We want a floor-mounted six-axis arc welding robot that carries its own wire feeder and runs the torch cable inside the arm. It's for the dealers who build our welding cells for trailer and farm-machine shops, where outside cables snag on fixtures. Plan on 1,500 a year. Dealers install and service it, so they must be able to change the torch cable without opening a grease-filled room.

It must carry 10 kg, torch included, with the load's centre up to 200 mm ahead of the wrist centre and 80 mm off the last axis. Reach is 2,010 mm to the wrist centre, as the cells are laid out for that, and it has to turn right round at the base. I want at least 190°/s on the three main axes and 410°/s at the wrist, ±0.1 mm repeatability at the wire tip, and no more than 320 kg with feeder and torch. Welding is 350 A at 60% duty, in spatter and grinding dust, and that current must stay out of the arm's metalwork. A 150 N bump at the nozzle mustn't shift the torch mounting. Leave the torch cable, which is 20 mm thick, at least 42 mm of clear way as far as the tool flange.

It bolts down with four M16 on a 335 mm square, on a foot 400 mm square. The tool flange has a 50 mm bore, a 62 mm spigot and eight M4 on a 56 mm circle. Our cabinet gives 200 V three-phase drives and 24 V. ISO 10218-1 applies. Aim for a works cost of 12,000 euros without cabinet and power source. We machine and assemble in house, and have the usual suppliers nearby: plastics moulders, forges, sheet-metal shops, electronics assemblers, foundries, gear cutters, extruders, platers and drive makers.

---

**What 10 kg at two metres asks of the joints**

The worst standing load comes with the arm stretched out level. I allow 33 kg for the lower arm, 35 for the elbow with its feeder, 19 for the upper arm and 5 for wrist and torch, which counts the torch twice, on the safe side. About the shoulder axis L that gives (33 × 0.35 + 35 × 0.76 + 19 × 1.44 + 5 × 1.9 + 10 × 2.06) × 9.81 = about 940 N m. About the elbow axis U it is about 310 N m.

At the wrist, the load's centre lies up to 215 mm from the B axis: √(200² + 80²). That is 21 N m, and the arm's own weight brings it to 26 at most. T, the last axis, sees 10 × 9.81 × 0.08 = 8 N m.

**Links that add up to the reach**

The shoulder stands 150 mm ahead of the base axis S, the lower arm is 760 long, and the wrist centre lies 1,082 ahead of U and 200 above it. Stretched out, that is 150 + 760 + √(1,082² + 200²) = 2,010 mm.

**Three big joints**

L and U have their motors on the axis, each driving a 121:1 cycloidal reducer. On L, 9.6 N m × 121 × 0.85 gives about 985 N m against the 940 needed. On U, 5.4 N m gives 555. U's size 60 reducer bears 600 N m and would be overloaded on L, so L gets size 125, good for 1,225.

On S a motor on the axis would be simpler, but it would block the way of the harness through a joint that turns right round. So the motor stands 96 mm to the side and drives a hollow centre gear through a 28:100 pair, then a hollow 36:1 reducer. S lifts nothing: its 980 N m bring the stretched arm, about 160 kg m², to 197°/s in 0.6 s. The harness rises through a fixed tube and stands over 400 mm along the axis, so 180° of turn twists it by less than 450° a metre.

The S reducer's bearings carry the head and the whole arm. Arm and payload tilt them with about 1,100 N m, of the 2,450 they bear. An emergency stop of L gives an estimated 3,300, above that rating but within the 4,900 allowed for a moment.

**Keeping the middle of the arm open**

A 50 × 1 stainless tube, glued into the fork, leads the torch cable through the upper arm and leaves 48 mm. A roll motor on the R axis would fill that way, so it sits 87 mm to the side. It drives a 50:1 strain wave unit and a 43:73 gear pair round the hollow R shaft: 0.48 × 84.9 × 0.75 = 30.6 N m, which I rate at 30.

The B and T motors could sit behind the elbow and drive through nested tubes. That would need bevel gears in both axes, with their play. In the fork they weigh 1.5 kg together and cost U only about 12 N m, so they go there and drive by toothed belts. B turns an 80:1 strain wave unit for 28 N m. T goes through a bevel and a spur pair, 30.6:1 with the belt, for 12 N m.

Their leads pass R in the ring between the 72 mm shaft bore and the guide tube. An acetal liner and a PTFE sleeve leave them 9.5 mm there.

**Play at the wire tip**

The R gears have 0.15 mm of backlash on a pitch radius of 54.75. With the torch bent square to the arm, the tip stands about 500 mm off the R axis, so this becomes 1.4 mm. I therefore split the pinion and press its halves apart with six springs: 6 × 134 N × 22 mm × 73/43 = 30 N m at R, above the 26 of the load.

T stays unsprung. Its tip is only 65 mm off the axis, so 0.07 mm of play at 44 mm radius gives 0.10 mm. An eccentric sleeve sets that mesh and takes up wear.

**Iron below, aluminium above**

L has only 45 N m to spare, which is 6 kg at the elbow. Iron weighs 2.7 times as much as aluminium, so every casting from the lower arm outward is A356. Base, turning head and motor plate hardly load the joints and are cheaper iron.

The links are hollow, with rooms wider than their mouths. Pressure die casting can't use sand cores, and its tools are hard to pay back at 1,500 a year. Sand casting suits both metals and asks for draft, generous radii and milled seats. Sheet covers and brackets are laser-cut. Spur gears are hobbed from 16MnCr5 and case-hardened, so wherever a hub or neck adjoins the teeth it stays below the root and lets the hob run out.

**Keeping 350 A out of the arm**

The welding lead goes straight to the feeder behind the elbow, and a cleat takes its pull. The feeder stands on four laminate spacers on an earthed bracket. At the other end the torch sits in a laminate bush.

The torch's clamp stands on a bar under a tongue of the flange adapter, with 40 mm of overlap. Four M6 screws at 7 kN keep that joint shut up to 28 kN × 40/6 = 187 N m, or about 500 N at the nozzle.

**Bought parts, and leads that must move**

Motors with brakes and absolute encoders, reducers, bearings, belts, feeder and torch are bought. S and L share one type of motor, R, B and T one motor size, and R and B one size of strain wave unit. Two sockets with different inserts take the cabinet's cables, so they can't be swapped. The main harness crosses L and U in loops on the far side.

**Building and servicing it**

The S reducer, motor plate and head go onto the base first, then the L reducer and lower arm. The elbow is built on the bench with its R drive, and the wrist with its spur mesh set. The wrist leads are threaded before the covers close.

The torch cable unscrews at the feeder and at the torch's rotary connector, and draws out through its tube once the feeder is lifted off. The feeder slides ±8 mm in its slots to set the new cable's slack. The encoders' battery lies under a lid with two screws. Pin holes in S, L, U, R and B find their zeros again.

**Check against the brief**

- Payload: not shown yet, as the link masses are estimates. L holds about 940 of 985 N m, U 310 of 555, R 26 of 30, B 26 of 28 and T 8 of 12. L and B have under a tenth to spare, so the links must be weighed before release. If they are too heavy, they must be lightened or the drives must grow: on B the reducer too, as it bears only 29 N m.
- Reach: met, 2,010 mm.
- Turn at the base: met, ±180°.
- Speed: met. The main axes make 190°/s or more and the wrist 410 or more. R runs its motor closest to the limit, at 5,800 of 6,000 rpm.
- Repeatability: to be tested. T's spur play alone can use 0.10 mm of the 0.2 mm band.
- Mass: an estimated 290 kg of the 320 allowed. That is too close for a guess, so the parts' masses must be added up.
- Cable way: met, 48 mm at the narrowest against 42 asked. The torch adapter beyond the flange narrows to 38.
- Bump: met up and down, where the bar's joint stays shut to about 500 N against 150 asked. Sideways, 150 N twists that joint by about 55 N m. Whether the screws' grip and the dowels of bar and clamp hold that without shifting is still to be worked out.
- Welding current: insulated at both ends. Resistance and heating at 350 A are to be tested, and so is the life of the torch cable's insulation where B bends it.
- Spatter and dust: covers, glands and lip seals are in place, to be tested.
- Cable change: met, no grease room is opened.
- Foot, flange and supply: met as given, with four M16 on 335 mm and a 400 mm foot, a 50 mm bore, 62 mm spigot and eight M4 on 56 mm, and 200 V and 24 V parts. The connector box stands 137 mm out behind the foot, without its sockets.
- ISO 10218-1: to be assessed. A fixed stop on S would cost the full turn, so the base has threads for a cell's own stop block. U has a buffer at its folded end only; the other end needs a stop too, or a safety-rated limit in the cabinet.
- Cost: not costed. Sand castings, shared motors and bought drives serve it.

Two weak spots remain. B bends the torch cable to an estimated 46 mm radius, far tighter than such cable likes, so it is a wear part. Worn through, it would put welding current into the arm, so a bending test over B's full travel, with R turning as well, must set when dealers change it, well before the insulation fails. If that comes too often, B's travel must shrink. The wrist's trunnion screws leave only about 1.9 mm of wall beside the bevel gears. Its strength under the trunnion's load must be worked out before release, and if it falls short, the wrist must grow there.

Open points, not yet settled in the model that follows:
- The torch cable's change interval, and B's travel if it depends on that. This holds up release.
- The links' masses, on which L and B depend. These hold up release too.
- The strength of the wrist's thin wall beside the bevel gears. This also holds up release.

design.py (build123d, millimetres) builds the pieces and their assembly, and ends with product, the parts list, where each made piece names the folder of its shop programs. Its other words: bodies: what moves as one, the first standing still; joins: how the copies of a body hold; joints: a tree, each at 0 in the pose drawn; couples: gears, screws, belts and cables; springs: their two ends; cables: drawn only; order: each copy with the way it comes from, and how far; show: about six seconds of the product at work; stands: false if it is held, hung or bolted down; mounted: what a wall, door or bench holds; yearly: how many are made in a year; spec: the ratings, loads, sizes and flows of such a product; drives: what moves each axis; tools: tool points with their payload; harnesses: wires and cables with their ends, holds and runs, cut to length. Part 1 of 6:

FILE: design.py
"""Each link is drawn at its home position about its own joint: x rearward, y away from the motors, z up."""
import math
from bisect import bisect
from functools import cache
from itertools import accumulate
from typing import NamedTuple

from build123d import *


# ---------------------------------------------------------------- axes and pose
L_OFFSET, L_HEIGHT = 150, 505
LOWER_ARM, U_OFFSET, UPPER_ARM, FLANGE_REACH = 760, 200, 1082, 100
LEAN, RISE, BEND = 55, 2, 107  # lower arm back from upright, upper arm above level, wrist down
CABLE_BORE = 50
DRAFT = 1.2
FIT, WIDE_FIT = 0.03, 0.08  # comes off a pilot's diameter: where it centres gears or seals, where it only locates a link
TIGHT, SNUG, LIGHT = 0.02, 0.01, 0.008  # interference of large bearing rings and diamond pins, and of miniature rings on a shaft and in a bore
# A diamond pin's head by its shank, and the width of its lands as a share of that. Its hole may lie 2.5 times the play nearer to the pilot or further off
DIAMOND_HEAD, DIAMOND_LAND = {4: 3.98, 5: 4.98, 8: 7.94}, 0.2
PIN_COLLAR = 1  # its collar is so high and so much wider than the shank, and is shut into a counterbore under the joint face
ON_AXIS = (0, 0)
NIP, END_FLOAT = 0.2, 0.5  # gap that lets screws clamp a bearing ring; room behind a ring that must float
PITCH = {3: 0.5, 4: 0.7, 5: 0.8, 6: 1, 8: 1.25, 10: 1.5, 12: 1.75}
CLEAR = {3: 3.4, 4: 4.5, 5: 5.5, 6: 6.6, 8: 9, 10: 11, 12: 13.5}
CAP_HEAD = {3: (5.5, 2.5), 4: (7, 3), 5: (8.5, 4), 6: (10, 5), 8: (13, 6), 10: (16, 8), 12: (18, 10)}  # ISO 4762: head, key


# ---------------------------------------------------------------- kinds of feature
def point(axis, at, u=0, v=0):
    """The point that lies at a station of an axis, with the other two coordinates in the order x, y, z."""
    return Vector({"X": (at, u, v), "Y": (u, at, v), "Z": (u, v, at)}[axis])


def polar(r, angle, centre=(0, 0)):
    return centre[0] + r * math.cos(math.radians(angle)), centre[1] + r * math.sin(math.radians(angle))


def ring(d, count, start=0, centre=(0, 0)):
    return tuple(polar(d / 2, start + 360 * k / count, centre) for k in range(count))


def grid(us, vs):
    return tuple((u, v) for u in us for v in vs)


class Round(NamedTuple):
    """An arc of an outline by its centre; a negative radius is hollow."""
    u: float
    v: float
    r: float


def normals(rounds):
    """The outward normal of the tangent from each arc to the next."""
    turns = [math.atan2(b.v - a.v, b.u - a.u) - math.acos((a.r - b.r) / math.dist(a[:2], b[:2])) for a, b in zip(rounds, rounds[1:] + rounds[:1])]
    return [(math.cos(t), math.sin(t)) for t in turns]


def outline(*items):
    """Arcs joined by tangents, anticlockwise. An item is a Round, or a corner (u, v, fillet radius)."""
    ways, rounds = normals([i if isinstance(i, Round) else Round(i[0], i[1], 0) for i in items]), []
    for k, item in enumerate(items):
        (a, b), (c, d) = ways[k - 1], ways[k]
        r = math.copysign(item[2], a * d - b * c)
        back = 0 if isinstance(item, Round) else r / (1 + a * c + b * d)
        rounds.append(item if isinstance(item, Round) else Round(item[0] - back * (a + c), item[1] - back * (b + d), r))
    return tuple(rounds)


def oblong(u0, u1, v0, v1, r):
    return outline((u0, v0, r), (u1, v0, r), (u1, v1, r), (u0, v1, r))


def disc(d, centre=(0, 0)):
    return (Round(*centre, d / 2),)


def grown(rounds, by):
    return tuple(Round(u, v, r + by) for u, v, r in rounds)


def arcs(rounds):
    """Start, middle, end and radius of each arc of an outline."""
    ways, found = normals(rounds), []
    for k, (u, v, r) in enumerate(rounds):
        t0, t1 = (math.degrees(math.atan2(n[1], n[0])) for n in (ways[k - 1], ways[k]))
        turn = (t1 - t0) % 360 if r > 0 else -((t0 - t1) % 360)
        found.append((*(polar(r, t0 + turn * f, (u, v)) for f in (0, 0.5, 1)), r))
    return found


class Holes(NamedTuple):
    """Holes in the face at a station of an axis; out is the side on which that face is open."""
    axis: str
    at: float
    out: int
    spots: tuple
    d: float
    depth: float
    pitch: float = 0  # tapped
    through: bool = False
    sink: tuple = ()  # counterbore: diameter, depth
    reamed: bool = False

    @property
    def drill(self):
        return round(self.d - self.pitch, 2)

    @property
    def drilled(self):
        return self.depth + (0 if self.through else 2 * self.pitch)

    def from_behind(self):
        """The same through holes, from their other end."""
        return self._replace(at=self.at - self.out * self.depth, out=-self.out)


class Seat(NamedTuple):
    """A machined bore from its mouth to its floor."""
    axis: str
    centre: tuple
    d: float
    mouth: float
    floor: float


class Bolts(NamedTuple):
    """A screwed joint: its parting face, the side of the heads, and the thickness that the screws grip."""
    axis: str
    at: float
    out: int
    spots: tuple
    size: int
    grip: float
    length: float
    kind: str = "ISO4762"

    def clear(self, sunk=0):
        sink = (CAP_HEAD[self.size][0] + 1, sunk) if sunk else ()
        return Holes(self.axis, self.at + self.out * (self.grip + sunk), self.out, self.spots, CLEAR[self.size], self.grip + sunk, through=True, sink=sink)

    def tapped(self, through=0):
        pitch = PITCH[self.size]
        return Holes(self.axis, self.at, self.out, self.spots, self.size, through or math.ceil(self.length - self.grip + 1.5 * pitch), pitch, bool(through))

    def places(self):
        return [facing(self.axis, self.at + self.out * self.grip, self.out, spot) for spot in self.spots]


class Pins(NamedTuple):
    """Dowels that clock a joint: its parting face, and the side of the piece that slips over them."""
    axis: str
    at: float
    out: int
    spots: tuple
    d: int
    length: int
    pilot: tuple = ()  # the centre of the joint's pilot, beside which the dowel is a diamond pin

    def pressed(self, through=0):
        sink = (self.d + PIN_COLLAR + NIP, PIN_COLLAR + NIP) if self.pilot else ()
        return Holes(self.axis, self.at, self.out, self.spots, self.d, through or self.length / 2 + 2, through=bool(through), sink=sink, reamed=True)

    def slipped(self, through=0):
        return self.pressed(through)._replace(out=-self.out, sink=())

    def places(self):
        """A diamond pin's x points away from the pilot's centre."""
        foot = self.at - self.out * self.length / 2
        if not self.pilot:
            return [facing(self.axis, foot, self.out, spot) for spot in self.spots]
        feet = [point(self.axis, foot, *spot) for spot in self.spots]
        return [Plane(at, at - point(self.axis, foot, *self.pilot), point(self.axis, self.out)).location for at in feet]


class Turned(NamedTuple):
    """A round piece. Outside and inside read: station, diameter, station, diameter ... station."""
    axis: str
    outside: tuple
    inside: tuple = ()
    edge: float = 0.5  # lead-in chamfer on every proud corner

    def contour(self, side):
        """(radius, station) along the outside (1) or the inside (-1)."""
        steps = self.outside if side > 0 else self.inside or (self.outside[0], 0, self.outside[-1])
        stations, radii, found = steps[::2], [d / 2 for d in steps[1::2]], []
        for k, r in enumerate(radii):
            drops = [side * (r - radii[j]) if 0 <= j < len(radii) else r for j in (k - 1, k + 1)]
            a, b = (min(self.edge, max(drop, 0) / 2) * (side > 0 or r > 6) for drop in drops)
            found += [(r - side * a, stations[k])] * bool(a) + [(r, stations[k] + a), (r, stations[k + 1] - b)] + [(r - side * b, stations[k + 1])] * bool(b)
        return found


class Teeth(NamedTuple):
    """Involute spur teeth of 20 degrees between two stations."""
    # The flanks stay as hardened, and bores and journals are ground true to them; the backlash is the room for what the quench moves.
    axis: str
    module: float
    count: int
    start: float
    end: float
    thinned: float = 0.02  # of a module: this gear's share of the backlash

    @property
    def tip(self):
        return self.module * (self.count + 2)

    @property
    def backlash(self):
        return self.thinned * self.module


def facing(axis, at, out=1, spot=(0, 0), turn=0):
    """The place of a piece whose z points along an axis."""
    across = {"X": (0, 1, 0), "Y": (1, 0, 0), "Z": (1, 0, 0)}[axis]
    return Plane(point(axis, at, *spot), across, point(axis, out)).location * Rot(0, 0, turn)


# ---------------------------------------------------------------- bought units
class Cycloid(NamedTuple):
    """A two-stage cycloidal reducer; stations run from the carrier's output face toward the input."""
    od: float
    pilot: float
    nose: float
    bore: float
    flange: tuple
    length: float
    case_circle: float
    case_screws: tuple  # count, size
    carrier_circle: float
    carrier_screws: tuple  # angles within each of three groups, size
    pins: int
    module: float
    sun: int
    planet: int
    carrier_pin: tuple  # radius, angle

    @property
    def ratio(self):
        return 1 + self.pins * self.planet / self.sun

    @property
    def cranks(self):
        return ring(self.module * (self.sun + self.planet), 3)

    @property
    def case_spots(self):
        return ring(self.case_circle, self.case_screws[0], 180 / self.case_screws[0])

    @property
    def carrier_spots(self):
        return tuple(polar(self.carrier_circle / 2, group + a) for group in (60, 180, 300) for a in self.carrier_screws[0])

    @property
    def case_dowel(self):
        return Pins("Z", self.flange[1], -1, ((self.case_circle / 2, 0),), 8, 20, ON_AXIS)

    @property
    def carrier_dowel(self):
        return Pins("Z", 0, 1, (polar(*self.carrier_pin),), 8, 20, ON_AXIS)


class Motor(NamedTuple):
    """An AC servo motor with brake and absolute encoder; the flange face is z = 0 and the shaft points to +z."""
    square: float
    pilot: float
    pilot_h: float
    circle: float
    screw: int
    flange: float
    shaft: float
    shaft_l: float
    frame: float  # the frame, the brake housing and the encoder cap end so far behind the flange face
    brake: float
    length: float
    bearing: tuple
    core: tuple  # diameters of the stator and the rotor, height of the end turns
    rear_sockets: bool = False


LEAD_IN = 0.6
S_REDUCER = Cycloid(250, 199, 170, 58, (20, 50), 60, 228, (12, 10), 136, ((-20, 0, 20), 12), 56, 1.5, 56, 35, (68, 22))
L_REDUCER = Cycloid(221, 186, 160, 32, (27, 52), 68, 204, (16, 10), 130, ((-36, -18, 0, 18, 36), 10), 40, 1.25, 18, 54, (68, 0))
U_REDUCER = Cycloid(183, 150, 128, 26, (24, 44), 59, 167, (12, 8), 102, ((-22, 0, 22), 10), 40, 1, 18, 54, (56, 0))
PLANET_W, CRANK_D, THROW = 10, 20, 1.2
BIG_MOTOR = Motor(130, 110, 6, 145, 8, 12, 22, 30, 125, 178, 215, (25, 52, 15), (116, 78, 8))  # 9.6 N m ask 15 kPa of its air gap, 78 across and 69 long
U_MOTOR = BIG_MOTOR._replace(frame=82, brake=130, length=165)
R_MOTOR = Motor(40, 30, 2.5, 46, 4, 5, 8, 25, 74, 98, 116, (8, 19, 6), (32, 18, 3))  # 150 W with brake
WRIST_MOTOR = R_MOTOR._replace(rear_sockets=True)
BRAKE_SHARE = 0.8  # a brake's diameter, of its motor's flange
SOCKET_RISE, CAP_D, POWER_THREAD, ENCODER_THREAD = 10, 78, 23, 12  # the main motors' sockets and encoder cap
CAP_RIM, CAP_SCREWS, BRAKE_SCREWS = (CAP_D + 8, 6), ring(CAP_D + 12, 4, 45), ring(122, 4, 25)  # the cap's rim: diameter, height
POWER_PLUG, ENCODER_PLUG = (POWER_THREAD, 28, 42, 38), (ENCODER_THREAD, 17, 42, 30)  # thread, body, reach, drop
FEEDER_PLUG, FEEDER_SOCKET_H, FEEDER_SOCKET_STEM = (17, 20, 24, 28), 5, 10
BUNDLES = {"base": 19, "branch": 12, "arm": 15, "wrist": 8, "twin": 6.5}  # bores of clips and glands
TWIN_PITCH = 8  # between the wrist's two bundles in their gland and clip
GLAND_THREAD, GLAND_H, GLAND_BEND, GLAND_REACH, BATTERY_D = 32, 60, 44, 60, 26
LEAD_GLAND_THREAD, LEAD_GLAND_H = 20, 20
EYEBOLT_THREAD, EYEBOLT_SHANK = 12, 20.5  # DIN 580
CARRIER_WASHER_T, SEALING_RING_T = 2, 1
CORD, GROOVE_DEPTH, GROOVE_W, GROOVE_AT = 2, 1.5, 2.7, 4.5  # O-rings on the reducers' pilots: squeezed 25%, groove filled 78%
BEVEL_PIN, PIN_D = 15.5, 3  # station and size of the cross pin
HUB_KEY, HUB_KEY_L, HUB_KEY_FLOOR, HUB_KEY_TOP = 3, 10, 2.2, 5.4  # every hub takes the DIN 6885 key that servo motors have on an 8 mm shaft; its keyways, from the axis
MOTOR_KEYS = {"R": 11, "B": 19.5, "T": 10}  # the key's middle, from the motor's flange
SIDE_SOCKETS, REAR_SOCKETS, SMALL_SOCKET = {"power": -84, "encoder": -105}, {"power": -7.5, "encoder": 7.5}, 7  # along the motor; across its end; height
WAVE_OD, WAVE_BODY, WAVE_NOSE, WAVE_PILOT, WAVE_CUP = 79, 63, 38, 54, 43  # size 17 strain wave unit
WAVE_RATIO = {"R": 50, "B": 80}
WAVE_FLANGE, WAVE_WEB, WAVE_HUB = (27, 37), 8, (28, 42)
WAVE_CASE_SPOTS, WAVE_TAPPED, WAVE_PLAIN = ring(71, 6, 30), ring(27, 6), ring(27, 6, 30)
BEARINGS = {"S gear": (60, 78, 10), "R main": (90, 116, 13), "R rear": (80, 100, 10), "B": (40, 52, 7), "T main": (80, 96, 8),
            "Shaft": (8, 16, 5), "Bevel": (8, 19, 6), "Pinion": (8, 22, 7)}
SEALS = {"Tube": (50, 65, 7), "Input": (40, 62, 7), "R": (100, 115, 8), "R rear": (80, 95, 8), "T front": (80, 92, 5), "T rear": (56, 66, 5)}

# ---------------------------------------------------------------- base
FOOT, FOOT_H, ANCHOR_PITCH, ANCHOR_D = 400, 25, 335, 18  # four M16 anchors
DRUM_R, BASE_TOP, BASE_WALL, DECK_UNDER = 198, 130, 15, 108
BOX_END, BOX_HALF, BOX_TOP, HOOD_X, HOOD_TOP = 331, 112, 98, 268, 174
S_SEAT = 126
ANCHORS = grid((-ANCHOR_PITCH / 2, ANCHOR_PITCH / 2), (-ANCHOR_PITCH / 2, ANCHOR_PITCH / 2))
ANCHOR_HOLES = Holes("Z", FOOT_H - 2, 1, ANCHORS, ANCHOR_D, FOOT_H - 2, through=True)
ANCHOR_FACES = [Seat("Z", spot, 36, FOOT_H + 1, FOOT_H - 2) for spot in ANCHORS]
LOCATING_HOLES = Holes("Z", 0, -1, grid((-184, 184), (-125, 125)), 12, FOOT_H, through=True, reamed=True)
S_CARRIER_SEAT = Seat("Z", (0, 0), S_REDUCER.nose, BASE_TOP, S_SEAT)
DECK_FACE = Seat("Z", (0, 0), 164, DECK_UNDER - 8, DECK_UNDER - 4)
TUBE_SEAT = Seat("Z", (0, 0), 52, DECK_FACE.floor, S_SEAT)
BASE_WINDOW = oblong(-86, 86, 22, 154, 8)  # as cast, 5 or more clear of all that the plate carries
PLATE, PLATE_T = oblong(-104, 104, 6, 164, 6), 6
SOCKET_AT = {"1BC": (-61, 77), "2BC": (61, 77)}  # encoders; motors, brakes and feeder
SOCKET_CUT, SOCKET_HOLES = (35, 82), grid((-16, 16), (-51.5, 51.5))  # size 16B heavy-duty housing
INSERTS = {"1BC": (6, 12, 4.8), "2BC": (4, 10, 6.5)}  # contacts across and along, and their pitch: neither cable goes into the other's socket
CODE_PINS, PE_CONTACT = {"1BC": (-13, 37), "2BC": (13, 37)}, (0, -37)
GAS_INLET, GREASE_INLET, EARTH_AT, BATTERY_AT = (61, 142), (-27, 108), (-61, 141), (8, 122)
EARTH_WASHER_T = 0.7  # its teeth bite through the paint
HOOD_LID = oblong(HOOD_X + 5, BOX_END - 9, 8 - BOX_HALF, BOX_HALF - 8, 4)
HOOD_WINDOW = oblong(HOOD_X + 13, BOX_END - 18, -84, 84, 6)  # the battery is changed through it
BOARD_W, BOARD_H, BOARD_T, BOARD_Z, STANDOFF = 76, 72, 1.6, 63, 12
BOARD_HOLES = grid((-33.5, 33.5), (-31.5, 31.5))
BOTTOM_RECESS, BOTTOM_Z = (Round(-45, -45, 145), Round(45, -45, 145), Round(188, -121, -15), Round(315, -94, 12),
                           Round(315, 94, 12), Round(188, 121, -15), Round(45, 45, 145), Round(-45, 45, 145)), 7
BOTTOM_COVER = grown(BOTTOM_RECESS, -0.5)
BASE_CLIP_AT, BASE_EARTH_AT, BASE_CLIP_Z = (0, -148), (150, -50), 62
S_STOP_TAPS = Holes("Z", BOX_TOP, 1, grid((228,), (-22, 22)), 12, 12, PITCH[12], True)  # for the stop block of a cell that limits S, with dogs in the head's rim

# ---------------------------------------------------------------- S drive
S_FLANGE = S_SEAT + S_REDUCER.flange[1]
S_TOP = S_SEAT + S_REDUCER.length
HEAD_SEAT, S_GEAR_ROOF, S_MOTOR_Z, MOTOR_PLATE_D = 198, 228, 250, 340
S_SUN = Teeth("Z", S_REDUCER.module, S_REDUCER.sun, S_TOP + 1, S_TOP + 12)
S_WHEEL, S_PINION = Teeth("Z", 1.5, 100, 214, 226), Teeth("Z", 1.5, 28, 24, 40)
S_MOTOR_AT = (0, -S_WHEEL.module * (S_WHEEL.count + S_PINION.count) / 2)
MOTOR_BOSS = (Round(0, 0, 126), Round(-80, -114, -12), Round(-44, -139, 24), Round(44, -139, 24), Round(80, -114, -12))
S_WHEEL_BORE, S_WHEEL_HUB, KEY_W, KEY_L, KEY_SUNK, KEY_ROOM = 70, 206, 6, 16, 3.5, 2.8  # keyways to DIN 6885
CENTRE_GEAR = Turned("Z", (S_TOP - 10, 60 + TIGHT, S_TOP, 65, S_SUN.start, S_SUN.tip, S_SUN.end, 76, S_WHEEL_HUB, S_WHEEL_BORE + 2 * TIGHT, S_WHEEL.end, 65, S_GEAR_ROOF, 60 + TIGHT, S_GEAR_ROOF + 10),
                     (S_TOP - 10, 52, S_GEAR_ROOF + 10))  # all but the sun's rim lies under its root, so the hob runs through
S_WHEEL_BLANK = Turned("Z", (S_WHEEL_HUB, 90, S_WHEEL.start, S_WHEEL.tip, S_WHEEL.end), (S_WHEEL_HUB, S_WHEEL_BORE, S_WHEEL.end))
TUBE_BUSH = Turned("Z", (-30, 44.1, 0, 52, 4), (-30, 40, 4), 0.8)  # rounds the cable tube's lower mouth
CABLE_TUBE = Turned("Z", (DECK_FACE.floor - 5, 88, DECK_FACE.floor, TUBE_SEAT.d - FIT, S_SEAT, 50, S_MOTOR_Z + 3), (DECK_FACE.floor - 5, 44, S_MOTOR_Z + 3), 1)
RISER_Z = 486  # the head's first hold on the harness, 390 above the cable tube's lower mouth
TUBE_LINER = Turned("Z", (130, TUBE_BUSH.outside[1], RISER_Z - 14), (130, 38, RISER_Z - 14), 0)  # guards the harness as far as the riser clip
S_CASE_SEAT = Seat("Z", (0, 0), S_REDUCER.pilot, S_FLANGE, S_FLANGE + 24)
S_GEAR_ROOM = Seat("Z", (0, 0), 162, S_CASE_SEAT.floor, S_GEAR_ROOF)
S_BEARING_SEAT = Seat("Z", (0, 0), 78, S_GEAR_ROOF, S_GEAR_ROOF + 10 + END_FLOAT)
S_SEAL_SEAT = Seat("Z", (0, 0), 65, S_MOTOR_Z, S_MOTOR_Z - 7)
S_TUBE_WAY = Seat("Z", (0, 0), 55, S_SEAL_SEAT.floor, S_BEARING_SEAT.floor)
S_RING_RELIEF = Seat("Z", (0, 0), 72, S_BEARING_SEAT.floor, S_BEARING_SEAT.floor + 1)
S_MOTOR_SEAT = Seat("Z", S_MOTOR_AT, BIG_MOTOR.pilot, S_MOTOR_Z, S_MOTOR_Z - 7)
S_PINION_WAY = Seat("Z", S_MOTOR_AT, 50, S_MOTOR_SEAT.floor, S_CASE_SEAT.floor - 3)

# ---------------------------------------------------------------- turning head
L_AT = (-L_OFFSET, L_HEIGHT)
RIM_R, RIM_UNDER, HEAD_R, HEAD_WALL, COAMING = 241, 135, 211, 12, 296
HEAD_DRUM = ((0, RIM_UNDER), (RIM_R, RIM_UNDER), (RIM_R, 155, 5), (HEAD_R + 3, 159, 7), (HEAD_R + 3, 194, 8), (HEAD_R - 3, 204, 8), (HEAD_R - 3, 264, 16), (0, 286))
HEAD_ROOM = ((0, RIM_UNDER - 4), (202, RIM_UNDER - 4), (198, 190, 8), (132, 190), (132, 224), (186, 224, 8), (186, 250, 8), (0, 270))
TOWER = [(232, -198, 80, -160, 82, 2.3, 0), (300, -222, 64, -146, 76, 2.8, 0), (350, -246, 48, -106, 70, 3.4, 0), (400, -267, 30, -68, 64, 4.5, 0),
         (450, -280, 10, -44, 62, 6, 0), (490, -283, -7, -32, 62, 7, 0), (636, -283, -14, -24, 62, 7, 0)]  # z, x0, x1, y0, y1, fullness, parting
TOWER_ROOM = [*TOWER[:3], (400, -250, 34, -78, 64, 3.8, 0)]
CHEEK_R, CHEEK_Y, CHEEK_LIP, L_MOTOR_Y = 131, 8, 84, -22
L_BOSS_D, L_STEP_D, L_STEP_Y = 184, 206, -6
CARRIER_Y = 112  # both carriers meet the lower arm here
L_CASE_Y = CARRIER_Y - L_REDUCER.flange[1]
TOWER_MOUTH = outline((-158, 301, 6), (90, 301, 6), (90, 690, 10), (-200, 690, 10), (-200, 622, 8), Round(*L_AT, 116), (-243, 402, 200))
WELL = outline((-164, -4, 12), (-160, -100, 40), (-74, -175, 30), (72, -175, 26), (77, -4, 12))
MOTOR_NOTCH = oblong(-73, 73, -172, -60, 24)
BUTTRESS, BUTTRESS_Y = outline((-128, 228, 16), (84, 228, 16), (58, 354, 20), (-78, 354, 28)), 140
FORK_PAD, FORK_PAD_Y = oblong(-125, 12, 223, COAMING + 3, 18), 216
HEAD_LUG = oblong(-189, -114, 600, 673, 5)
HATCH, HATCH_Z = outline((96, 4, 12), (186, -56, 14), (186, 58, 70), (96, 128, 16)), 284
DECK_BLOCK, DECK_BLOCK_Z = outline((84, -118, 5), (106, -134, 5), (150, -50, 5), (122, -30, 5)), 302
HATCH_WINDOW = outline((112, 14, 8), (170, -24, 8), (170, 48, 50), (112, 92, 8))
HEAD_GLAND_AT = (-8, 324)
RISER_CLIP_AT = (-22, RISER_Z)
EYEBOLTS_AT = ((-72, 190), (58, 184))  # with the lifting bracket's two eyes they stand round the centre of mass
FRONT_STOP, REAR_STOP = Holes("X", -190, -1, ((115, 225),), 8, 12, PITCH[8]), Holes("Z", 349, 1, ((25, 112),), 8, 12, PITCH[8])
LIFT_AT, LIFT_TURN, LIFT_Z, LIFT_T = (19, -227), 52, 291, 12
LIFT_SEAT = oblong(-22, 70, -240, -150, 11)
LIFT_BOSS, LIFT_BOSS_Y = oblong(-6, 46, 254, COAMING + 1, 8), -166  # thickens the well's wall: 1.6 diameters from each lift screw to the edge
LIFT_LEDGE = oblong(-20, 36, 252, COAMING + 2, 10)  # carries the heel of the foot
LIFT_BEND, LIFT_FACE, LIFT_ROOT = 26, -12, 39  # the inside radius that S355 plate takes cold, and the blade's inner face and root beyond it
LIFT_BLADE = ((0, 0, 0), (56, 0, 0), (58, 6, 8), (104, 23, 10), (144, 37, 12), (144, 127, 6), (126, 115, 10), (98, 73, 20), (0, 60, 10))  # along, above the bend, radius
LIFT_EYES, LIFT_EYE_D, LIFT_FOOT, LIFT_TOE_R = ((24, 33), (120, 69)), 20, 46, (6, 24)
LIFT_HOLES = ((18, 22), (40, 22))  # along the blade, across it
L_CASE_ROOM = Seat("Y", L_AT, L_REDUCER.od + 3, CHEEK_LIP, L_CASE_Y)
L_CASE_SEAT = Seat("Y", L_AT, L_REDUCER.pilot, L_CASE_Y, L_CASE_Y - 17)
L_MOTOR_SEAT = Seat("Y", L_AT, BIG_MOTOR.pilot, L_MOTOR_Y, L_MOTOR_Y + 10)
L_SEAL_SEAT = Seat("Y", L_AT, 62, L_MOTOR_SEAT.floor, L_MOTOR_SEAT.floor + 9)

# ---------------------------------------------------------------- lower arm
ARM_MID, ARM_NEAR, ARM_FAR, ARM_HUB_Y, ARM_WALL = 135, 72, 166, 104, 11
L_HUB_R, U_HUB_R = 112, 88
ARM = [(-L_HUB_R, -L_HUB_R, L_HUB_R, 107, ARM_FAR, 8, ARM_MID), (50, -104, 100, 107, ARM_FAR, 8, ARM_MID), (115, -87, 82, 104, ARM_FAR, 8, ARM_MID),
       (160, -74, 78, 95, ARM_FAR, 8, ARM_MID), (220, -62, 77, ARM_NEAR, ARM_FAR, 8, ARM_MID), (350, -46, 77, ARM_NEAR, ARM_FAR, 8, ARM_MID),
       (480, -40, 77, ARM_NEAR, ARM_FAR, 8, ARM_MID), (565, -43, 76, ARM_NEAR, ARM_FAR, 8, ARM_MID), (635, -52, 69, 99, ARM_FAR, 8, ARM_MID),
       (680, -62, 69, 106, ARM_FAR, 8, ARM_MID), (725, -81, 82, 107, ARM_FAR, 8, ARM_MID), (LOWER_ARM + U_HUB_R, -U_HUB_R, U_HUB_R, 107, ARM_FAR, 8, ARM_MID)]
U_AT = (0, LOWER_ARM)
ARM_LINE = 19  # the core holes and cable cover lie on this x, the clips beside it
CORE_HOLES = [Seat("Y", (ARM_LINE, z), 50, ARM_NEAR - 1, ARM_NEAR + 16) for z in (304, 434)]
ARM_SEATS = [Seat("Y", at, unit.nose, ARM_HUB_Y, CARRIER_Y) for at, unit in (((0, 0), L_REDUCER), (U_AT, U_REDUCER))]
ARM_WEB_Y = 137
ARM_RECESSES = [Seat("Y", s.centre, s.d - 4, ARM_FAR + 2, ARM_WEB_Y) for s in ARM_SEATS]
ARM_LUGS = [(oblong(-48, 16, 139, 196, 6), 70), (oblong(20, 62, 594, 646, 6), 76)]  # outline, face
ARM_TAPS = Holes("Y", ARM_NEAR - 1, -1, grid((-20, 58), (263, 474)), 8, 10, PITCH[8])
LUG_TAP = Holes("Y", ARM_LUGS[1][1], -1, ((36, 634),), 6, 10, PITCH[6])
TOOLING_HOLES = Holes("Y", ARM_FAR, 1, ((-45, 105), (45, 105), (-38, 683), (38, 683)), 9, 64, through=True)
COVER_EDGE = ARM_FAR + 1
COVER_Z, COVER_W, COVER_Y, COVER_T, COVER_BEND = (215, 560), 100, 214, 1.5, 4
ARM_CLIPS, ARM_EARTH_AT, ARM_CLIP_Y = grid((ARM_LINE + 18,), (275, 495)), (ARM_LINE + 26, 400), 176

# ---------------------------------------------------------------- elbow housing and R drive
R_AT = (0, U_OFFSET)
ELBOW_R, ELBOW_NEAR, ELBOW_FAR, ELBOW_LIP, U_MOTOR_Y, ELBOW_TOP = 108, -44, 60, 88, -47, 80
U_CASE_Y = CARRIER_Y - U_REDUCER.flange[1]
BARREL_R, BARREL_FRONT, BARREL_REAR = 68, -290, -110
ELBOW = outline(Round(0, 0, ELBOW_R), (110, ELBOW_TOP, 14), (-90, ELBOW_TOP, 40), (-136, 128, 30), (-136, 196, 14), (-286, 196, 14), (-286, 117, 20))
NECK_ROOM = outline((-268, 114, 10), (-116, -26, 10), (-112, 80, 10), (-144, 120, 10), (-146, 136, 10), (-268, 136, 10))
GREASE_ROOM = outline(Round(0, 0, 88), (84, 50, 12), (-84, 50, 12))
R_BOX, R_BOX_Y = outline((-287, 122, 24), (-186, 80, 30), (-114, 80, 28), (-114, 252, 20), (-287, 252, 24)), 124
R_LID, R_LID_Y, R_LID_H = oblong(-281, -180, 132, 246, 20), 127, 16
R_BOX_ROOM = oblong(-275, -187, 130, 236, 12)
R_BAY, R_BAY_ROOM, R_BAY_FRONT = (134, 234), oblong(65, 111, 142, 225, 10), -284.5  # the box runs on to the retainer's face round the motor's encoder
R_DUCT = outline((-272, 126, 8), (-184, 89, 16), (-124, 89, 16), (-124, 144, 12), (-272, 144, 8))
ELBOW_GLAND_AT, ELBOW_CLIP_AT = (-165, 108), (-62, 8)
LEAD_GLAND_X, LEAD_GLANDS_AT = -112, {"U": (68, 116), "wrist": (100, 124)}
U_STOP = Holes("Z", 59, -1, ((-156, 100),), 8, 12, PITCH[8])  # its buffer meets the lower arm just beyond the folded end of U
PORT_AT, FEEDER_PORT_AT, PORT_D, PORT_T = (-183, 71), (-130, 29), 60, 6  # round covers: gas outlet, the feeder's socket
ELBOW_LUG = oblong(-12, 24, -129, -90, 5)
ELBOW_TAP = Holes("Y", ELBOW_NEAR, -1, (polar(94, 212),), 6, 10, PITCH[6])  # for accessories
# The R pinion is split. Its rear half, the scissor gear, turns freely on it, and six springs press that against the wheel's other flank.
# They take up 0.15 of backlash, runout and wear, and stay shut under the wrist's allowed load moment and the arm's own weight.
R_WHEEL, R_PINION, R_SCISSOR = Teeth("X", 1.5, 73, -126, -112, 0.05), Teeth("X", 1.5, 43, -126, -118, 0.05), Teeth("X", 1.5, 43, -118, -112, 0.05)
SPRING_D, SPRING_WIRE, SPRING_COILS, SPRING_FREE, SPRING_FITTED, SPRING_R = 7, 1.4, 4.5, 14.7, 12, 22
SPRING_ANGLES, POCKET_W, POCKET_L, POCKET_DEPTH = range(30, 360, 60), 8, 15, 3.6  # half of each spring lies in either gear
SCISSOR_PILOT, CIRCLIP = 14, (13.4, 18, 1)  # DIN 471: groove, outside, thickness
CIRCLIP_GROOVE, R_PILOT_END = (R_SCISSOR.end, R_SCISSOR.end + 1.1), R_SCISSOR.end + 3
R_SPLIT = math.degrees((R_WHEEL.backlash + R_PINION.backlash) / (R_PINION.module * R_PINION.count))  # each half's turn from the middle of the gap
R_DRIVE_Y = R_WHEEL.module * (R_WHEEL.count + R_PINION.count) / 2
R_DRIVE_AT = (R_DRIVE_Y, U_OFFSET)
R_OUTPUT_X = R_PINION.start + 2
R_FLANGE_X = R_OUTPUT_X - WAVE_FLANGE[1]
R_ADAPTER_T, HUB_GAP = 4, 1  # the plate between reducer and motor; between the wave generator and the motor's pilot
R_MOTOR_X = R_FLANGE_X - R_ADAPTER_T
GEAR_CASE, GEAR_CASE_FRONT, GEAR_ROOM_FLOOR = (Round(*R_AT, 73), Round(*R_DRIVE_AT, 56)), -139, -131
GEAR_COVER_X, GEAR_BOSS_X = -100, -82
GEAR_COVER_RIBS = [(Round(*polar(52, a, R_AT), 8), Round(*polar(58, a, R_AT), 8)) for a in (137, 180, 223)]
U_CASE_ROOM = Seat("Y", (0, 0), U_REDUCER.od + 3, ELBOW_LIP, U_CASE_Y)
U_CASE_SEAT = Seat("Y", (0, 0), U_REDUCER.pilot, U_CASE_Y, U_CASE_Y - 16)
U_MOTOR_SEAT = Seat("Y", (0, 0), U_MOTOR.pilot, U_MOTOR_Y, U_MOTOR_Y + 10)
U_SEAL_SEAT = Seat("Y", (0, 0), 62, U_MOTOR_SEAT.floor, U_MOTOR_SEAT.floor + 9)
R_MAIN_SEAT = Seat("X", R_AT, BEARINGS["R main"][1], BARREL_FRONT, BARREL_FRONT + 13)
R_SHAFT_WAY = Seat("X", R_AT, 108, R_MAIN_SEAT.floor, R_MAIN_SEAT.floor + 14)
R_GEAR_ROOMS = [Seat("X", R_AT, 116, BARREL_REAR, GEAR_ROOM_FLOOR), Seat("X", R_DRIVE_AT, 84, BARREL_REAR, GEAR_ROOM_FLOOR)]
R_DRIVE_SEAT = Seat("X", R_DRIVE_AT, WAVE_OD, GEAR_ROOM_FLOOR, R_MOTOR_X)
R_MOTOR_WAY = Seat("X", R_DRIVE_AT, 59, R_MOTOR_X, -189)
R_REAR_SEAT = Seat("X", R_AT, BEARINGS["R rear"][1], BARREL_REAR, BARREL_REAR + 12 + END_FLOAT)
R_SEAL_SEAT = Seat("X", R_AT, SEALS["R rear"][1], R_REAR_SEAT.floor, GEAR_BOSS_X - 6)
R_REAR_WAY = Seat("X", R_AT, 82, R_SEAL_SEAT.floor, GEAR_BOSS_X)
R_PILOT_ROOM = Seat("X", R_DRIVE_AT, 24, BARREL_REAR, R_PILOT_END + 2)
EXT_REAR, EXT_FRONT, EXT_FLANGE, EXT_PILOT = -315, -700, 12, 100
R_NOSE, R_TAIL = BARREL_FRONT - 4 + NIP, GEAR_BOSS_X - 4
R_BORE, R_GEAR_BORE, R_FLANGE_CIRCLE = 72, 86, 81  # the wrist's leads wind in the ring between this bore and the guide tube
R_SHAFT = Turned("X", (R_NOSE, 90, R_MAIN_SEAT.floor, 98, -268, 91, R_WHEEL.start, R_GEAR_BORE + TIGHT, BARREL_REAR + 2, 80 + TIGHT, R_TAIL), (R_NOSE, R_BORE, R_TAIL))
GUIDE_D, GUIDE_BORE = 50, 48  # the stock tube nearest to the cable bore
GUIDE_FRONT, GUIDE_REAR = -755, GEAR_BOSS_X
# The wrist's power and encoder leads pass the R shaft as two thin bundles, greased, between a liner in the bore and a sleeve on the guide tube.
# Two bushes in the guard grip them in the middle of that ring, clear of both walls; the tube's end turns behind a wall of the guard.
R_LINER = Turned("X", (EXT_REAR - 4, R_BORE + 0.1, R_TAIL + END_FLOAT), (EXT_REAR - 4, R_BORE - 1.9, R_TAIL + END_FLOAT), 0)
GUIDE_SLEEVE = Turned("X", (-520, GUIDE_D + 1, R_TAIL), (-520, GUIDE_D - 0.1, R_TAIL), 0)
GUARD_T, LEAD_BUSH_D, LEAD_BUSH_SUNK = 8, 10, 5
GUARD_BACK = GEAR_BOSS_X + GUARD_T
R_GUARD = Turned("X", (GEAR_BOSS_X - 3, R_REAR_WAY.d - 0.2, GEAR_BOSS_X, 110, GUARD_BACK), (GEAR_BOSS_X - 3, GUIDE_D + 0.6, GUIDE_REAR + 1.5, GUIDE_BORE, GUARD_BACK), 0.8)
LEAD_WAY_R = (R_BORE + GUIDE_D) / 4
LEAD_WAYS = {"power": polar(LEAD_WAY_R, -104), "encoder": polar(LEAD_WAY_R, -76)}
GUARD_WAYS = Holes("X", GUARD_BACK, 1, tuple(LEAD_WAYS.values()), 7.5, GUARD_BACK - R_GUARD.outside[0], through=True, sink=(LEAD_BUSH_D, LEAD_BUSH_SUNK))
R_GEAR = Turned("X", (R_WHEEL.start, R_WHEEL.tip, R_WHEEL.end, 98, BARREL_REAR + 1), (R_WHEEL.start, R_GEAR_BORE, BARREL_REAR + 1))
R_PINION_BLANK = Turned("X", (R_PINION.start, R_PINION.tip, R_PINION.end, SCISSOR_PILOT - FIT, R_PILOT_END), (R_PINION.start, WAVE_NOSE, R_OUTPUT_X, 8, R_PILOT_END))
R_SCISSOR_BLANK = Turned("X", (R_SCISSOR.start, R_SCISSOR.tip, R_SCISSOR.end), (R_SCISSOR.start, SCISSOR_PILOT, R_SCISSOR.end))
R_ADAPTER = Turned("X", (R_MOTOR_X, WAVE_OD - 0.3, R_FLANGE_X, WAVE_PILOT - FIT, R_FLANGE_X + 1.5), (R_MOTOR_X, WRIST_MOTOR.pilot, R_FLANGE_X + 1.5), 0.3)
R_RETAINER = Turned("X", (BARREL_FRONT - 12, 142, BARREL_FRONT - 3 * NIP, 115, BARREL_FRONT), (BARREL_FRONT - 12, SEALS["R"][1], BARREL_FRONT - 4, 108, BARREL_FRONT), 0.3)
R_FLANGE = Turned("X", (EXT_REAR - 4, EXT_PILOT - WIDE_FIT, EXT_REAR, 148, BARREL_FRONT - 13, SEALS["R"][0], BARREL_FRONT), (EXT_REAR - 4, 92, -309, R_BORE, BARREL_FRONT - 4, 90 + FIT, BARREL_FRONT))

# ---------------------------------------------------------------- extension
EXT = [(EXT_FRONT + 4, -68, 71, -37, 37, 2.3, 0), (-670, -57, 73, -38, 38, 2.3, 0), (-615, -45, 74, -43, 43, 2.3, 0), (-545, -42, 74, -43, 43, 2.3, 0),
       (-473, -44, 74, -43, 43, 2.3, 0), (-400, -56, 74, -43, 43, 2.3, 0), (-348, -71, 73, -38, 38, 2.3, 0), (EXT_REAR - 4, -74, 73, -37, 37, 2.3, 0)]  # x, z0, z1, y0, y1
EXT_ROOM = [(-662, -50, 73, -39, 39, 2.3, 0), *EXT[2:6], (-352, -65, 73, -39, 39, 2.3, 0)]
EXT_FRONT_R, EXT_REAR_R, EXT_WALL, EXT_FLAT = 74, 77, 6, 39
OVAL, OVAL_Y, OVAL_T = (Round(-627, 0, 37), Round(-382, 0, 37)), 46, 2
OVAL_WINDOW = grown(OVAL, -13)
EXT_SEAT = Seat("X", (0, 0), EXT_PILOT, EXT_REAR, EXT_REAR - 5)
EXT_SPOTS = tuple(polar(64, a) for a in (-45, 0, 45, 135, 180, 225))

# ---------------------------------------------------------------- fork
FORK_ROOT = UPPER_ARM + EXT_FRONT
FORK_R, FORK_Y, GAP_Y, FORK_COVER_H, COVER_WALL = 45, 80, 70, 19, 4
FORK = outline(Round(0, 0, FORK_R), (255, 17, 300), (372, 17, 22), (372, 107, 32), (238, 107, 300))
FORK_FACE = grown(FORK, -FORK_Y * math.tan(math.radians(DRAFT)))
FORK_THROAT = outline((250, 22, 4), (312, 6, 50), (352, -60, 60), (400, -92, 4), (400, 90, 4), (250, 90, 4))
FORK_GAP = outline((-70, -GAP_Y, 8), (105, -GAP_Y, 120), (226, -40, 34), (226, 40, 34), (105, GAP_Y, 120), (-70, GAP_Y, 8))
CHEEK_CUT = oblong(-70, 116, -GAP_Y - 1, -GAP_Y + 21, 10.5)  # the near cheek is milled where the wrist's milled side passes, 3 clear
FORK_SPOTS = ((48, 49), (66, -21), (130, 70), (138, -4), (222, 93), (222, 17), (356, 96), (356, 28))
NOSE_SPOT, SCALLOP_D = (-36.5, 0), 12
SCALLOPS = [(spot, polar(14, way, spot)) for spot, way in zip(FORK_SPOTS, (90, -90) * 3 + (45, -45))]  # the covers' screws lie in notches of the edge
BELT_PITCH, BELT_W, PULLEY_W, PULLEY_Y = 3, 6, 10, 83  # 3GT
BELTS = {"B": (30, 30, 242), "T": (56, 16, 216)}  # teeth of the driven pulley, the motor's pulley and the belt
MOTOR_Z, SLIDE_Y, SLIDE_T = 61, 68, 4
SLIDE, SLIDE_SPOTS = oblong(-22, 22, -36, 36, 5), grid((-13, 13), (-30, 30))
MOTOR_WINDOW = oblong(238, 344, 38, 84, 5)
MOTOR_ROOM_ROUND = oblong(200, 359, 0, 99, 20)  # the motor room's upper rear edge follows the round of the hump
B_OUTPUT_Y, B_BOSS_Y = 34, 54
B_FLANGE_ROOM = Seat("Y", (0, 0), WAVE_OD + 0.6, FORK_Y, B_OUTPUT_Y + WAVE_FLANGE[0])
B_CASE_SEAT = Seat("Y", (0, 0), WAVE_BODY, B_FLANGE_ROOM.floor, B_BOSS_Y - 1)
B_BEARING_SEAT = Seat("Y", (0, 0), 52, -FORK_Y, -GAP_Y + 1)  # right through, to be bored in line with the reducer's seat
GUIDE_SEAT = Seat("X", (0, 0), GUIDE_D + 0.2, 350, UPPER_ARM + GUIDE_FRONT)
FORK_SEAT = Seat("X", (0, 0), EXT_PILOT, FORK_ROOT, FORK_ROOT - 5)
B_CAP_Y = B_OUTPUT_Y + WAVE_FLANGE[1]
B_CAP = Turned("Y", (B_CAP_Y - 1.5, WAVE_PILOT - FIT, B_CAP_Y, WAVE_OD, B_CAP_Y + 4, 30, 82.4), (B_CAP_Y - 1.5, 22, 75.5, 16, 81 + NIP, 13, 82.4), 0.3)
B_SHAFT = Turned("Y", (B_OUTPUT_Y + 3, 8 + SNUG, B_OUTPUT_Y + WAVE_WEB, 10, B_OUTPUT_Y + WAVE_HUB[0], 8, PULLEY_Y + PULLEY_W), edge=0.3)
PULLEY_KEY_Y = SLIDE_Y + MOTOR_KEYS["B"]
B_KEYS = (B_OUTPUT_Y + WAVE_HUB[0] + 6.5, PULLEY_KEY_Y)  # under the wave generator and the pulley

# ---------------------------------------------------------------- wrist
WRIST_FACE, WRIST_BACK, CAP_FRONT, EAR_IN, EAR_NEAR, EAR_FAR = -75, -48, -91, 26, -68, 52
WRIST = outline((-69, -33, 14), (-26, -63, 26), (28, -63, 26), (57, -45, 14), (57, 45, 14), (28, 63, 26), (-26, 63, 26), (-69, 33, 14))
WRIST_PADS = [(Round(-50, side * 43, 6), Round(-36, side * 53, 6)) for side in (1, -1)]
T_WHEEL, T_PINION = Teeth("X", 0.7, 126, -69, -60, 0.05), Teeth("X", 0.7, 18, -70, -59, 0.05)  # 0.07 of backlash; a ring 0.1 out of round takes half of it
BEVEL_MODULE, BEVEL_TEETH, BEVEL_FACE, BEVEL_THINNED = 1, (20, 25), 5, 0.015
SLEEVE_THROW, SHIM_T = 0.15, 0.5  # the eccentric sleeve sets the spur mesh at its tightest place and takes up wear, the shim behind the pinion sets the bevel mesh to 0.03
T_SHAFT_Y = -T_WHEEL.module * (T_WHEEL.count + T_PINION.count) / 2
T_SHAFT_AT = (T_SHAFT_Y, 0)
TOOL_FLANGE = Turned("X", (-FLANGE_REACH, 62 - FIT, -95, 70, CAP_FRONT, 80, -83, 85, -80, 80, -72 - NIP), (-FLANGE_REACH, CABLE_BORE, -77, 58, -72 - NIP), 0.3)
T_GEAR = Turned("X", (-75, 58 - FIT, -72, 84, T_WHEEL.start, T_WHEEL.tip, T_WHEEL.end, 56, -50), (-75, 52, -50), 0.3)
T_LINER = Turned("X", (-77, 57, -75.3, 51.9, -47), (-77, 49, -47), 0.4)  # keeps the torch cable off the gear; its collar is shut in behind the flange
T_SHAFT = Turned("X", (T_PINION.start, T_PINION.tip, T_PINION.end, 10, -57, 8, -6), edge=0.3)
SLEEVE_D, NOTCH_DEPTH = 27, 1.5
T_SLEEVE = Turned("X", (-57, 29.5, -55, SLEEVE_D + 0.5, -21), (-57, 22 - LIGHT, -50, 18, -28, 22 - LIGHT, -21), 0.3)  # before its eccentric is ground
SLEEVE_NOTCHES = [(Round(*polar(14, a), 1.5), Round(*polar(18, a), 1.5)) for a in (135, 225)]  # for the setting key
TRUNNION = Turned("Y", (-82, 44, -FORK_Y, 40 + TIGHT, EAR_NEAR, 24 - FIT, -65), (-82, 19 - LIGHT, -76, 16, -71, 19 - LIGHT, -65), 0.3)
TRUNNION_SPOTS = ring(31, 2, 60) + ring(31, 2, 120)  # its screws pass above and below the bevel gears' room
T_MAIN_SEAT = Seat("X", (0, 0), 96, WRIST_FACE, -72)
T_GEAR_ROOM = Seat("X", (0, 0), 91.5, -72, -58)
T_SEAL_SEAT = Seat("X", (0, 0), 66, -58, -53)
T_CABLE_WAY = Seat("X", (0, 0), 58, -53, WRIST_BACK + 6)
T_PINION_ROOM = Seat("X", T_SHAFT_AT, 30.5, WRIST_FACE, -55)
T_SLEEVE_SEAT = Seat("X", (T_SHAFT_Y, SLEEVE_THROW), SLEEVE_D, -55, -1)
EAR_RIM = Seat("Y", (0, 0), 2 * FORK_R + 3, EAR_FAR + 1, B_BOSS_Y - 4)  # milled 4 clear of the fork's cast boss
WRIST_SIDE = oblong(EAR_NEAR - 20, EAR_NEAR, -60, 60, 1)  # milled off body and cap, flush with the trunnion face
B_CUP = Seat("Y", (0, 0), WAVE_BODY + 2, EAR_FAR, B_OUTPUT_Y + 2)

B_NOSE_SEAT = Seat("Y", (0, 0), WAVE_NOSE, B_CUP.floor, B_OUTPUT_Y)
TRUNNION_SEAT = Seat("Y", (0, 0), 24, EAR_NEAR, -56)
EAR_FLAT = 23
SLEEVE_LOCK = Holes("Z", EAR_FLAT, 1, ((-38, T_SHAFT_Y),), 6, 11, PITCH[6], True)
BEVEL_PORTS = [Holes("Z", side * EAR_FLAT, side, ((-15, T_SHAFT_Y),), 6, 11, PITCH[6], True) for side in (1, -1)]  # grease inlet and outlet
EAR_FACES = [Seat("Z", h.spots[0], 9, h.at + 3 * h.out, h.at) for h in (SLEEVE_LOCK, *BEVEL_PORTS)]
CAP_SEAT, CAP_WAY = Seat("X", (0, 0), 96, WRIST_FACE - NIP, -80), Seat("X", (0, 0), 90, -80, -85)
CAP_SEAL_SEAT = Seat("X", (0, 0), 92, CAP_FRONT, -85)

# ---------------------------------------------------------------- torch and feeder
ADAPTER_D, ADAPTER_BACK, ADAPTER_END = 70, -95.5, -123
ADAPTER_SEAT, ADAPTER_WAY = Seat("X", (0, 0), 62, ADAPTER_BACK, -FLANGE_REACH), Seat("X", (0, 0), 38, -FLANGE_REACH, ADAPTER_END - 1)
TORCH_D, CLAMP_X, CLAMP_W, CLAMP_TOP, CLAMP_SLIT = 28, (-224, -178), 52, 23, 3
SHANK_D, SHANK_PRESS = 24, 0.09  # the torch's shank and its interference in the laminate bush
TORCH_BUSH = Turned("X", (CLAMP_X[0] - 10, 44, CLAMP_X[0], TORCH_D, CLAMP_X[1] + 10), (CLAMP_X[0] - 10, SHANK_D - SHANK_PRESS, CLAMP_X[1] + 10))  # keeps the welding current out of the wrist
TORCH_LUG_W, TORCH_LUG_H = 6, 3  # a lug on the torch's collar lies in a slot of the bush, which is dowelled to the clamp
TORCH_SLOT, TORCH_SLOT_DEPTH = (Round(0, 6, TORCH_LUG_W / 2), Round(0, 26, TORCH_LUG_W / 2)), TORCH_LUG_H + END_FLOAT
CLAMP_SCREWS = (CLAMP_X[0] + 10, CLAMP_X[1] - 10)
# The bar lies under a tongue of the adapter. Four M6 screws at 7 kN keep that joint shut up to 500 N at the nozzle.
BAR_Z, BAR_END, TONGUE_X, TONGUE_TOP = (-59, -45), -125, (-165, -109), -33
TONGUE = outline((-CLAMP_W / 2, BAR_Z[1], 2), (CLAMP_W / 2, BAR_Z[1], 2), Round(0, 0, ADAPTER_D / 2))
BAR, BAR_SCREWS = oblong(CLAMP_X[0], BAR_END, -CLAMP_W / 2, CLAMP_W / 2, 2), (TONGUE_X[0] + 9, BAR_END - 9)
NECK_X, NECK_R, NECK_ANGLE, NECK_D = -372, 80, 30, 22
BRACKET_Z, BRACKET_T, BRACKET_Y = 104, 6, (-56, 56)
BRACKET_SKIRT = ((215, 74, 10), (152, 29, 10), (152, -28, 4), (118, -28, 4), (118, 82, 4), (-22, 82, 4))  # x, z, radius
SPACER_SEAT = ELBOW_TOP - 3
SPACER_H, FEEDER_FOOT = BRACKET_Z - SPACER_SEAT, 8
BRACKET_POST = Turned("Z", (0, 20, SPACER_H), (0, CLEAR[8], SPACER_H))
# The bracket is earthed. Only the feeder is live: it stands on four insulators, whose spigots reach through its feet into plain insulating washers.
INSULATOR_H, SPIGOT_D, SPIGOT_LAP, FEEDER_WASHER = 8, 11, 4.5, (6.4, 17, 3)
# The screws go through slots into two nut bars: the feeder slides along the arm to set the torch cable's bow.
FEEDER_SLIDE, FEEDER_FEET, FEEDER_ROWS, NUT_BAR_T = 8, (52, 166), (-38, 44), 6
NUT_BAR = oblong(FEEDER_FEET[0] - 10, FEEDER_FEET[1] + 10, -6, 6, 2)
FEEDER_RELIEF, FEEDER_RELIEF_Y = oblong(-60, 60, 91, 140, 3), BRACKET_Y[1] + 3  # the elbow's cast ring stays 3 clear of the bracket, its nut bar and the screws' tips
SPACER = Turned("Z", (0, 20, INSULATOR_H, SPIGOT_D, INSULATOR_H + FEEDER_FOOT + SPIGOT_LAP), (0, CLEAR[6], INSULATOR_H + FEEDER_FOOT + SPIGOT_LAP))
SPACER_WASHER = Turned("Z", (0, 20, SPIGOT_LAP + END_FLOAT), (0, SPIGOT_D + 0.2, SPIGOT_LAP + END_FLOAT))
FEEDER_PLATE = outline((40, 130, 34), (186, 130, 34), (186, 222, 20), (148, 238, 20), (54, 238, 20), (28, 212, 20))
FEED_ROLLS, FEED_KNOBS = (83, 145), (45, 168)
WIRE_GUIDE = oblong(107, 121, U_OFFSET - 6, U_OFFSET + 13, 2)  # between the rolls
FEEDER_HEADS = (((114, U_OFFSET + 7), -24), ((52, 166), -12), *(((x, 221), -25) for x in FEED_ROLLS))  # screws of guide, gear case and pressure rolls: place, face
WELD_SOCKET_X, WELD_SOCKET_AT = 170, (26, U_OFFSET)
# A cleat on a stay of the bracket grips the welding lead, so that its pull and swing end before the terminal.
CLEAT, CLEAT_X, CLEAT_BORE = (20, 26, 42), 203, 15
STAY_X, STAY_Y, STAY_TOE, STAY_T = (191, 215), WELD_SOCKET_AT[0] + CLEAT[1] / 2, 10, 4


def belt_span(driven, driver, teeth):
    """The distance between two pulleys that a belt of so many teeth gives."""
    half, spread = BELT_PITCH * (teeth - (driven + driver) / 2) / 2, BELT_PITCH * (driven - driver) / (2 * math.pi)
    return (half + math.sqrt(half ** 2 - 2 * spread ** 2)) / 2


def shifted(spots, by):
    return tuple((u + by[0], v + by[1]) for u, v in spots)


MOTOR_AT = {axis: (math.sqrt(belt_span(*teeth) ** 2 - MOTOR_Z ** 2), MOTOR_Z) for axis, teeth in BELTS.items()}
BELT_SIDE = {"B": 1, "T": -1}
SLIDE_POCKETS = {axis: oblong(x - 27, x + 27, z - 37, z + 37, 5.5) for axis, (x, z) in MOTOR_AT.items()}
MAIN_SPOTS, WRIST_SPOTS = ring(BIG_MOTOR.circle, 4, 45), ring(WRIST_MOTOR.circle, 2, -45)


def input_gear(teeth, neck):
    """The blank of a gear that sits on a main motor's shaft; stations run from the motor's flange face."""
    outside = (9, 40, 34, neck, teeth.start) if neck else (9, 36, teeth.start)
    deep = (8, teeth.end - 30) if teeth.end > 75 else ()
    return Turned("Z", (*outside, teeth.tip, teeth.end), (9, BIG_MOTOR.shaft, BIG_MOTOR.shaft_l, *deep, CLEAR[5], teeth.end))


def sun_teeth(unit, motor_y):
    end = CARRIER_Y - unit.length - motor_y
    return Teeth("Z", unit.module, unit.sun, end - PLANET_W - 2, end)


INPUT_TEETH = {"S": S_PINION, "L": sun_teeth(L_REDUCER, L_MOTOR_Y), "U": sun_teeth(U_REDUCER, U_MOTOR_Y)}
INPUT_GEARS = {"S": input_gear(S_PINION, 0), "L": input_gear(INPUT_TEETH["L"], 19), "U": input_gear(INPUT_TEETH["U"], 15.2)}
CHEEK_TAPS = Holes("Y", CHEEK_Y, -1, tuple(polar(113, a, L_AT) for a in (40, 66, 82, 98, 118)), 6, 10, PITCH[6])
GEAR_SCREW = {"S": 20, "L": 50, "U": 80}  # M5, through the gear into the motor's shaft
MOTOR_KEY_TOP = 13.8  # keyway for a 6 x 6 key on a 22 shaft
KEY_RELIEF_D, KEY_RELIEF_W = 29, 3  # slotting tool and grinding wheel run out into this groove at the bore's floor
LIFT = Pos(*LIFT_AT, LIFT_Z) * Rot(0, 0, LIFT_TURN)
LIFT_FOOT_HOLES = Holes("Z", LIFT_T, 1, LIFT_HOLES, CLEAR[10], LIFT_T, through=True)
PLATE_OUT = BOX_END + PLATE_T
ZERO_POST_SEAT = Seat("Z", (244, -82), 26, BOX_TOP + 1, BOX_TOP - 2)
ZERO_POST = Turned("Z", (0, 22, 50), (0, CLEAR[6], 42, 11, 50), 1)
EXT_CLIP_SEAT = Seat("Y", (-535, 26), 22, 24, 30)
OVAL_SPOTS = grid([OVAL[0].u + k * (OVAL[1].u - OVAL[0].u) / 4 for k in range(5)], (-30.5, 30.5))
ZERO_PLATE, ZERO_PLATE_T, L_MARK = oblong(-8, 8, -8, 8, 1.5), 1.5, -16

# ---------------------------------------------------------------- screwed joints, by the link that carries the screws
LINK_SCREWS = {
    "base": {
        "S carrier screw": Bolts("Z", S_SEAT, -1, S_REDUCER.carrier_spots, 12, S_SEAT - DECK_FACE.floor, 40),
        "Tube screw": Bolts("Z", DECK_FACE.floor, -1, ring(74, 4, 45), 5, 5, 12),
        "Plate screw": Bolts("X", BOX_END, 1, grid((-95, 95), (16, 85, 154)), 5, PLATE_T, 14),
        "Socket screw": Bolts("X", PLATE_OUT, 1, sum((shifted(SOCKET_HOLES, at) for at in SOCKET_AT.values()), ()), 4, 4, 10),
        "Board screw": Bolts("X", BOX_END - STANDOFF, -1, shifted(BOARD_HOLES, (0, BOARD_Z)), 3, BOARD_T, 6),
        "Battery screw": Bolts("X", BOX_END, -1, ((BATTERY_AT[0], BATTERY_AT[1] - 16),), 5, 2, 8),
        "Earth screw": Bolts("X", BOX_END, -1, (EARTH_AT,), 6, EARTH_WASHER_T, 16),
        "Base earth screw": Bolts("Z", BASE_CLIP_Z, -1, (BASE_EARTH_AT,), 6, EARTH_WASHER_T, 12),
        "Hood screw": Bolts("Z", HOOD_TOP, 1, grid((297,), (-94, 94)), 4, 2, 8),
        "Base clip screw": Bolts("Z", BASE_CLIP_Z, -1, (BASE_CLIP_AT,), 5, 2, 12),
        "Bottom screw": Bolts("Z", BOTTOM_Z, -1, ring(396, 4, 45) + grid((322,), (-60, 60)), 4, 2, 8),
        "Post screw": Bolts("Z", ZERO_POST_SEAT.floor, 1, (ZERO_POST_SEAT.centre,), 6, 42, 50)},
    "head": {
        "S case screw": Bolts("Z", S_FLANGE, -1, S_REDUCER.case_spots, 10, 30, 45),
        "Head screw": Bolts("Z", HEAD_SEAT, -1, tuple(polar(152, a) for a in range(-45, 226, 30)), 10, HEAD_SEAT - S_FLANGE, 40),
        "S motor screw": Bolts("Z", S_MOTOR_Z, 1, shifted(MAIN_SPOTS, S_MOTOR_AT), 8, BIG_MOTOR.flange, 25),
        "L case screw": Bolts("Y", L_CASE_Y, 1, shifted(L_REDUCER.case_spots, L_AT), 10, 25, 40),
        "L motor screw": Bolts("Y", L_MOTOR_Y, -1, shifted(MAIN_SPOTS, L_AT), 8, BIG_MOTOR.flange, 25),
        "Hatch screw": Bolts("Z", HATCH_Z, 1, ((105, 10), (176, -34), (178, 20), (158, 66), (107, 100)), 5, 2, 10),
        "Near pad bolt": Bolts("Y", -FORK_PAD_Y, -1, grid((-104, -12), (243, 277)), 12, 0, 16, "ISO4017"),
        "Far pad bolt": Bolts("Y", FORK_PAD_Y, 1, grid((-104, -12), (243, 277)), 12, 0, 16, "ISO4017"),
        "Lift screw": Bolts("Z", LIFT_Z, 1, tuple(tuple((LIFT * Pos(*spot)).position)[:2] for spot in LIFT_HOLES), 10, LIFT_T, 35),
        "Pad screw": Bolts("Z", LIFT_Z, 1, ((-104, -182),), 8, 0, 10),
        "Riser clip screw": Bolts("Y", CHEEK_Y, -1, (RISER_CLIP_AT,), 5, 2, 12),
        "Head clip screw": Bolts("Z", S_MOTOR_Z, 1, ((-74, -88),), 5, 2, 12),
        "Head mark screw": Bolts("Y", CHEEK_Y + 2, -1, ((L_MARK - L_OFFSET, 656),), 4, ZERO_PLATE_T, 8)},
